Hello,

We sort bare dies and need stackable waffle pack chip trays to carry them from sorting to die attach. Loose dies chip and get mixed up. We expect to use 50,000 sets a year.

The dies measure 5.0 x 3.35 mm and are 1.5 mm thick. A set must carry a lot of 150, every die covered. Our needle places a die within 0.25 mm of its intended centre, everything included. Once down, the die may shift no more than 0.2 mm off centre or turn more than 5 degrees.

Each tray must drop into our 2 inch nests (50.8 mm nominal), which accept outlines from 50.45 to 50.95 mm square. They locate on the four sides and the foot, and leave the corners free. The operator must see at a glance which way round a tray lies. The top should be flat within 0.3 mm.

Our shipping clip takes a set up to 13 mm high and presses on its top with 20 N, none of which may reach a die. Sets travel by air, so please stay under 25 g empty. At the bonder, covers and trays must lift off by hand without a jerk.

Sets are used in clean rooms, shipped between -20 and 70 °C, and washed in deionised water with neutral detergent for reuse. Surface resistance must lie between 10^4 and 10^11 ohms.

We aim for 2 euros a set, with tooling spread over three years. Our plastics works machines, thermoforms, moulds, die-cuts and prints, and has its own toolroom. Sheet metal, castings, turned parts, rubber and plating come from outside suppliers.

Regards,
Purchasing, die sorting

## Design

**What the dies and the machines ask for**

The pocket has two jobs that pull apart. It must catch a die placed 0.25 mm off centre, then hold it within 0.2 mm and 5 degrees. So it has to be wide at the mouth and close at the floor.

The nest fixes the outline, and the clip limits the height of the set. The worst load is the clip's 20 N in the middle of one tray that stands only on its rim. The dies must stay out of that load path.

**How many trays, and what covers the last one**

A pocket for this die is about 5.6 x 3.9 mm at its mouth. Seven columns and nine rows give 63 pockets inside a 45.5 mm square. An eighth column would take 8 x 5.59 = 44.7 mm and leave no usable ribs. Ten rows would fit with thinner ribs, but two trays of 70 still hold only 140 dies. Eleven rows would leave ribs only about 0.2 mm wide. In that square, the lot therefore needs three filled trays, which hold 189.

The third tray needs a cover. A purpose-made lid would be a little thinner, but it needs a second mould. A fourth tray, left empty, does the same work from the first mould. The set is four identical trays.

**Stacking within 13 mm**

Plain plates 2.6 mm thick would stack to 10.4 mm, but nothing would stop one from sliding and opening the pockets. Instead, each tray has a raised square platform on top and a matching recess underneath.

The platform stands 1.6 mm above a ledge and the recess is 1.4 mm deep. The recess ceiling therefore lands on the ribs below while the frames stay 0.2 mm apart. If the frame landed on the ledge first, any excess depth in the recess would leave a gap over all 63 pockets. The tray is 4.0 mm high and the stacking pitch is 2.6 mm, so the set is 4.0 + 3 x 2.6 = 11.8 mm high.

The recess is 45.8 mm square at its ceiling, which gives 0.3 mm of play across the platform. It widens towards the foot and ends in a 0.2 mm lead-in. The mouth is then about 46.5 mm wide, so a tray held 0.5 mm off centre still finds its place. There is no latch, because a latch would release with a jerk.

**A pocket that guides, then holds**

The floor measures 5.20 x 3.55 mm, which is 0.2 mm more than the die each way. The die can shift 0.1 mm each way, or 0.14 mm towards a corner, and turn about 2.3 degrees.

The walls lean out by 7 degrees over 1.6 mm, which adds 0.2 mm a side. The mouth is 5.59 x 3.94 mm and accepts a die 0.30 mm off centre. At 5 degrees it would accept only 0.24 mm, less than the needle's error. Corners are sharp at the floor, so the die lies flat.

The depth leaves 0.1 mm above a 1.5 mm die. The clip's force passes from rib to floor to rib.

At pitches of 6.35 and 4.9 mm, the ribs are 0.76 and 0.96 mm wide at their tops.

**The panel under the clip**

The floor is 1.0 mm thick. The thinnest section lies where the panel meets the frame, with no rib above it. Take that edge as clamped, with 20 N at the centre of one tray. The edge moment is about 0.126 x 20 = 2.5 N·mm per mm, and the stress is 6 x 2.5 / 1.0² = 15 MPa. Polycarbonate yields near 60 MPa in a short pull at room temperature. That leaves out 70 °C, creep under the clip and the sharp corners along this edge. The lasting stress there must be worked out before release, and the corners rounded if it is too high.

For the sag, let the ribbed panel carry half the load each way, with a second moment of area of at least 20 mm⁴ over its width. That gives 10 x 45.8³ / (48 x 2,400 x 20) = 0.4 mm. The bench is 1.4 mm below the ceiling.

**Material: dissipative, flat and light**

Aluminium would conduct too well, and the same shape would weigh about 48 g a set. Polypropylene with a conductive filler is cheap, but it shrinks more and less evenly, which works against flatness.

Static-dissipative polycarbonate (PC ESD) shrinks little, keeps its shape well above 70 °C and stands a neutral wash. Its conductivity runs through the plastic, so no coating can wear off. Charge drains from die to floor, down through the stack and out at the lowest foot.

**Why moulding, and what it asks of the shape**

Two euros a set rules out milling. At only 3 seconds a pocket, 252 pockets take over 12 minutes, and a cutter leaves round corners. Thermoforming is cheap, but a 0.5 mm sheet folded over a rib needs 1.0 mm where the narrower ribs have 0.76 mm. At 200,000 trays a year, injection moulding in one two-plate mould is the choice.

- **Parting:** the mould parts at the foot, the widest outline. Frame and platform narrow upward by 2 degrees, and there are no undercuts or slides.
- **Keeping the tray on the ejector half:** that half forms the pockets, with about 1,860 mm² of wall for the plastic to shrink onto. The recess, on the fixed half, has about 220 mm². It gets the same 7 degrees of draft, so it lets go first.
- **Ejection:** a sleeve pushes on the ledge, about 2.5 mm wide along the sides, so no pins mark the pockets.
- **Gate:** it sits on the index corner, a 2.4 mm chamfer. A stub 2 mm wide can stand 0.7 mm proud there before it reaches the square outline.

The other three corners have a 1 mm radius, so the chamfer is easy to pick out.

The skirt around the recess is solid and up to 2.4 mm wide. Two 1 mm walls would leave only 0.4 mm for a steel core between them. The price is a rim that cools more slowly than the 1.0 mm floor and may pull the tray out of flat. Trays are therefore cooled flat after moulding.

**Bought parts and assembly**

Only the pellets are bought. There are no inserts, fasteners or adhesive, so no joint in a tray traps wash water.

1. Clip the gate, then check pocket size, flatness and resistance.
2. Wash and dry.
3. Lay the first tray down, pockets up.
4. Lower the other three straight on, chamfer over chamfer.

**Check against the brief**

- **Lot of 150, covered:** met, 189 under an empty fourth tray.
- **Needle error 0.25 mm:** met, 0.30 mm, as long as a pocket comes out no more than 0.09 mm undersize.
- **Die shift and turn:** met, 0.14 mm towards a corner and 2.3 degrees. Both limits still hold if a pocket comes out 0.08 mm oversize.
- **Nest:** met, 50.7 mm square at the foot, with the gate stub trimmed to 0.7 mm or less.
- **Orientation visible:** met, by the chamfer.
- **Flat within 0.3 mm:** to be tested. The design allows 0.2 mm.
- **Height 13 mm:** met, 11.8 mm, with 1.2 mm in hand for warp.
- **Mass 25 g:** met, about 21 g.
- **20 N clip, dies unloaded:** met by the 0.1 mm headroom, as long as the pocket depth is held within 0.05 mm. Stress and sag are to be tested, also with the clip on at 70 °C.
- **Lifting without a jerk:** met. Only a tray's weight, about 0.05 N empty, holds it down.
- **-20 to 70 °C, and washing:** suited by material, repeated cycles to be tested.
- **Clean rooms:** not shown. We must ask for the class, then count the particles that washed trays shed; too many would call for a cleaner grade.
- **Surface resistance:** to be tested on moulded trays.
- **2 euros a set:** not costed. Pellets, machine time, washing and the mould's share over 150,000 sets must be added up before release. One mould without slides, one material and no separate lid serve it.

Some weak spots remain:

- The square platform lets a tray nest at any quarter turn. The chamfer shows the mistake but does not prevent it.
- Play adds up, so the top tray can sit 0.45 mm off the lowest in both directions at once. Dies should be picked from a tray in its nest, not from the stack.
- Without the clip, a tipped stack opens.
- A hard thumb on a lone tray, near 70 N by the sum above, pushes the ceiling onto the bench at about 50 MPa, close to yield.

design.py (build123d, millimetres) builds the pieces and their assembly, and ends with product, the parts list, where each made piece names the folder of its shop programs. Its other words: bodies: what moves as one, the first standing still; joints: a tree, each at 0 in the pose drawn; loose: taken away before the rest moves; stops: copies that meet at the end of a range; order: each copy with the way it comes from, and how far; show: about six seconds of the product at work; carries: the load of its use; yearly: how many are made in a year; spec: the ratings, loads, sizes and flows of such a product.

FILE: design.py
"""Waffle pack chip tray, 2 inch, 7 x 9 pockets: a stack of four."""
from build123d import *


# Frame: fits the nest for a 2 inch waffle pack (50.8 nominal)
FRAME = 50.7  # at the foot, where the mould parts
FRAME_H = 2.4
FRAME_R = 1
INDEX_CHAMFER = 2.4
WALL_DRAFT = 2

# Platform: enters the recess of the tray above
PLATFORM = 45.5  # at its top
PLATFORM_H = 1.6
PLATFORM_R = 0.5

# Pockets, sized at the floor
POCKET_X, POCKET_Y, POCKET_DEPTH = 5.2, 3.55, 1.6
POCKET_DRAFT = 7
COLUMNS, ROWS = 7, 9
PITCH_X, PITCH_Y = 6.35, 4.9

# Nesting: the ceiling of the recess lies on the ribs below, and the frames stay a seam apart
TRAYS = 4
SEAM = 0.2
NEST_PLAY = 0.3  # across the recess, at its ceiling
RECESS_DRAFT = POCKET_DRAFT  # so that the recess leaves its steel before the pockets do
LEAD_IN = 0.2

# As moulded: ejected by its ledge, without pin marks; the gate's stub is on the index chamfer, clear of the nest
WARP = 0.2  # at most, over the rib tops and over the ceiling

TRAY_H = FRAME_H + PLATFORM_H
STACK_PITCH = FRAME_H + SEAM
STACK_H = TRAY_H + (TRAYS - 1) * STACK_PITCH
RECESS = PLATFORM + NEST_PLAY
RECESS_DEPTH = PLATFORM_H - SEAM
LIFT = 15  # lift by hand; a tray is free once it has risen by the depth of its recess


def new_walls(builder):
    """The upright faces of the last feature."""
    return builder.faces(Select.LAST).filter_by(Plane.XY, reverse=True)


def make_tray():
    ledge = Plane.XY.offset(FRAME_H)
    top = Plane.XY.offset(TRAY_H)
    floor = top.offset(-POCKET_DEPTH)
    ceiling = Plane.XY.offset(RECESS_DEPTH)
    with BuildPart() as tray:
        # Frame, with three round corners and the index corner
        with BuildSketch() as outline:
            Rectangle(FRAME, FRAME)
            *plain_corners, index_corner = outline.vertices().sort_by(lambda v: v.Y - v.X)
            fillet(plain_corners, FRAME_R)
            chamfer(outline.vertices().sort_by_distance(index_corner)[0], INDEX_CHAMFER)
        extrude(amount=FRAME_H)
        draft(new_walls(tray), Plane.XY, WALL_DRAFT)

        # Platform
        with BuildSketch(ledge):
            RectangleRounded(PLATFORM, PLATFORM, PLATFORM_R)
        extrude(amount=PLATFORM_H)
        draft(new_walls(tray), top, WALL_DRAFT)

        # Pockets: sharp at the floor, so that a die lies flat
        with BuildSketch(floor):
            with GridLocations(PITCH_X, PITCH_Y, COLUMNS, ROWS):
                Rectangle(POCKET_X, POCKET_Y)
        extrude(amount=POCKET_DEPTH, mode=Mode.SUBTRACT)
        draft(new_walls(tray), floor, POCKET_DRAFT)

        # Recess with a flat ceiling and a lead-in
        with BuildSketch():
            RectangleRounded(RECESS, RECESS, PLATFORM_R)
        extrude(amount=RECESS_DEPTH, mode=Mode.SUBTRACT)
        draft(new_walls(tray), ceiling, -RECESS_DRAFT)
        foot = tray.faces().sort_by(Axis.Z)[0]
        chamfer(foot.inner_wires()[0].edges(), LEAD_IN)
    return tray.part


if __name__ == "__main__":
    tray = make_tray()
    assembly = Compound(children=[
        *[Location((0, 0, level * STACK_PITCH)) * tray for level in range(TRAYS)],  # Tray
    ])

UPPER = range(2, TRAYS + 1)  # the trays that lie on another

product = {
    "name": "Waffle pack chip tray, 2 inch, 63 pockets, stack of four",
    "yearly": 50000,
    "pieces": {"Tray": {"folder": "tray", "material": "PC ESD", "finish": "black plastic"}},
    "bodies": {f"tray {n}": [f"Tray-{n}"] for n in range(1, TRAYS + 1)},
    # Only its weight keeps a tray down: it comes right off, and nests at any quarter turn; a straight lift
    "joints": [
        {"name": f"lift {n}", "type": "slide", "on": f"tray {n - 1}", "moves": f"tray {n}", "loose": True,
         "at": [0, 0, (n - 1) * STACK_PITCH + RECESS_DEPTH], "axis": [0, 0, 1], "range": [0, LIFT]}
        for n in UPPER
    ],
    "stops": [{"joint": f"lift {n}", "at": 0, "between": [f"Tray-{n}", f"Tray-{n - 1}"]} for n in UPPER],
    "order": [
        {"put": ["Tray-1"]},
        *[{"put": [f"Tray-{n}"], "from": [0, 0, 1], "travel": LIFT} for n in UPPER],
    ],
    "show": [
        *[{"move": {f"lift {n}": LIFT}, "seconds": 1} for n in reversed(UPPER)],
        *[{"move": {f"lift {n}": 0}, "seconds": 1} for n in UPPER],
    ],
    "carries": [{"on": [f"Tray-{TRAYS}"], "newtons": 20}],  # the squeeze of a shipping clip
    "spec": {
        "size": [FRAME, FRAME, STACK_H],
        "grams": 21,
        "warp_mm": WARP,
        "mates": [["Tray-1", "waffle 50.8"], [f"Tray-{TRAYS}", "waffle 50.8"]],
        "range_c": [-20, 70],
    },
}
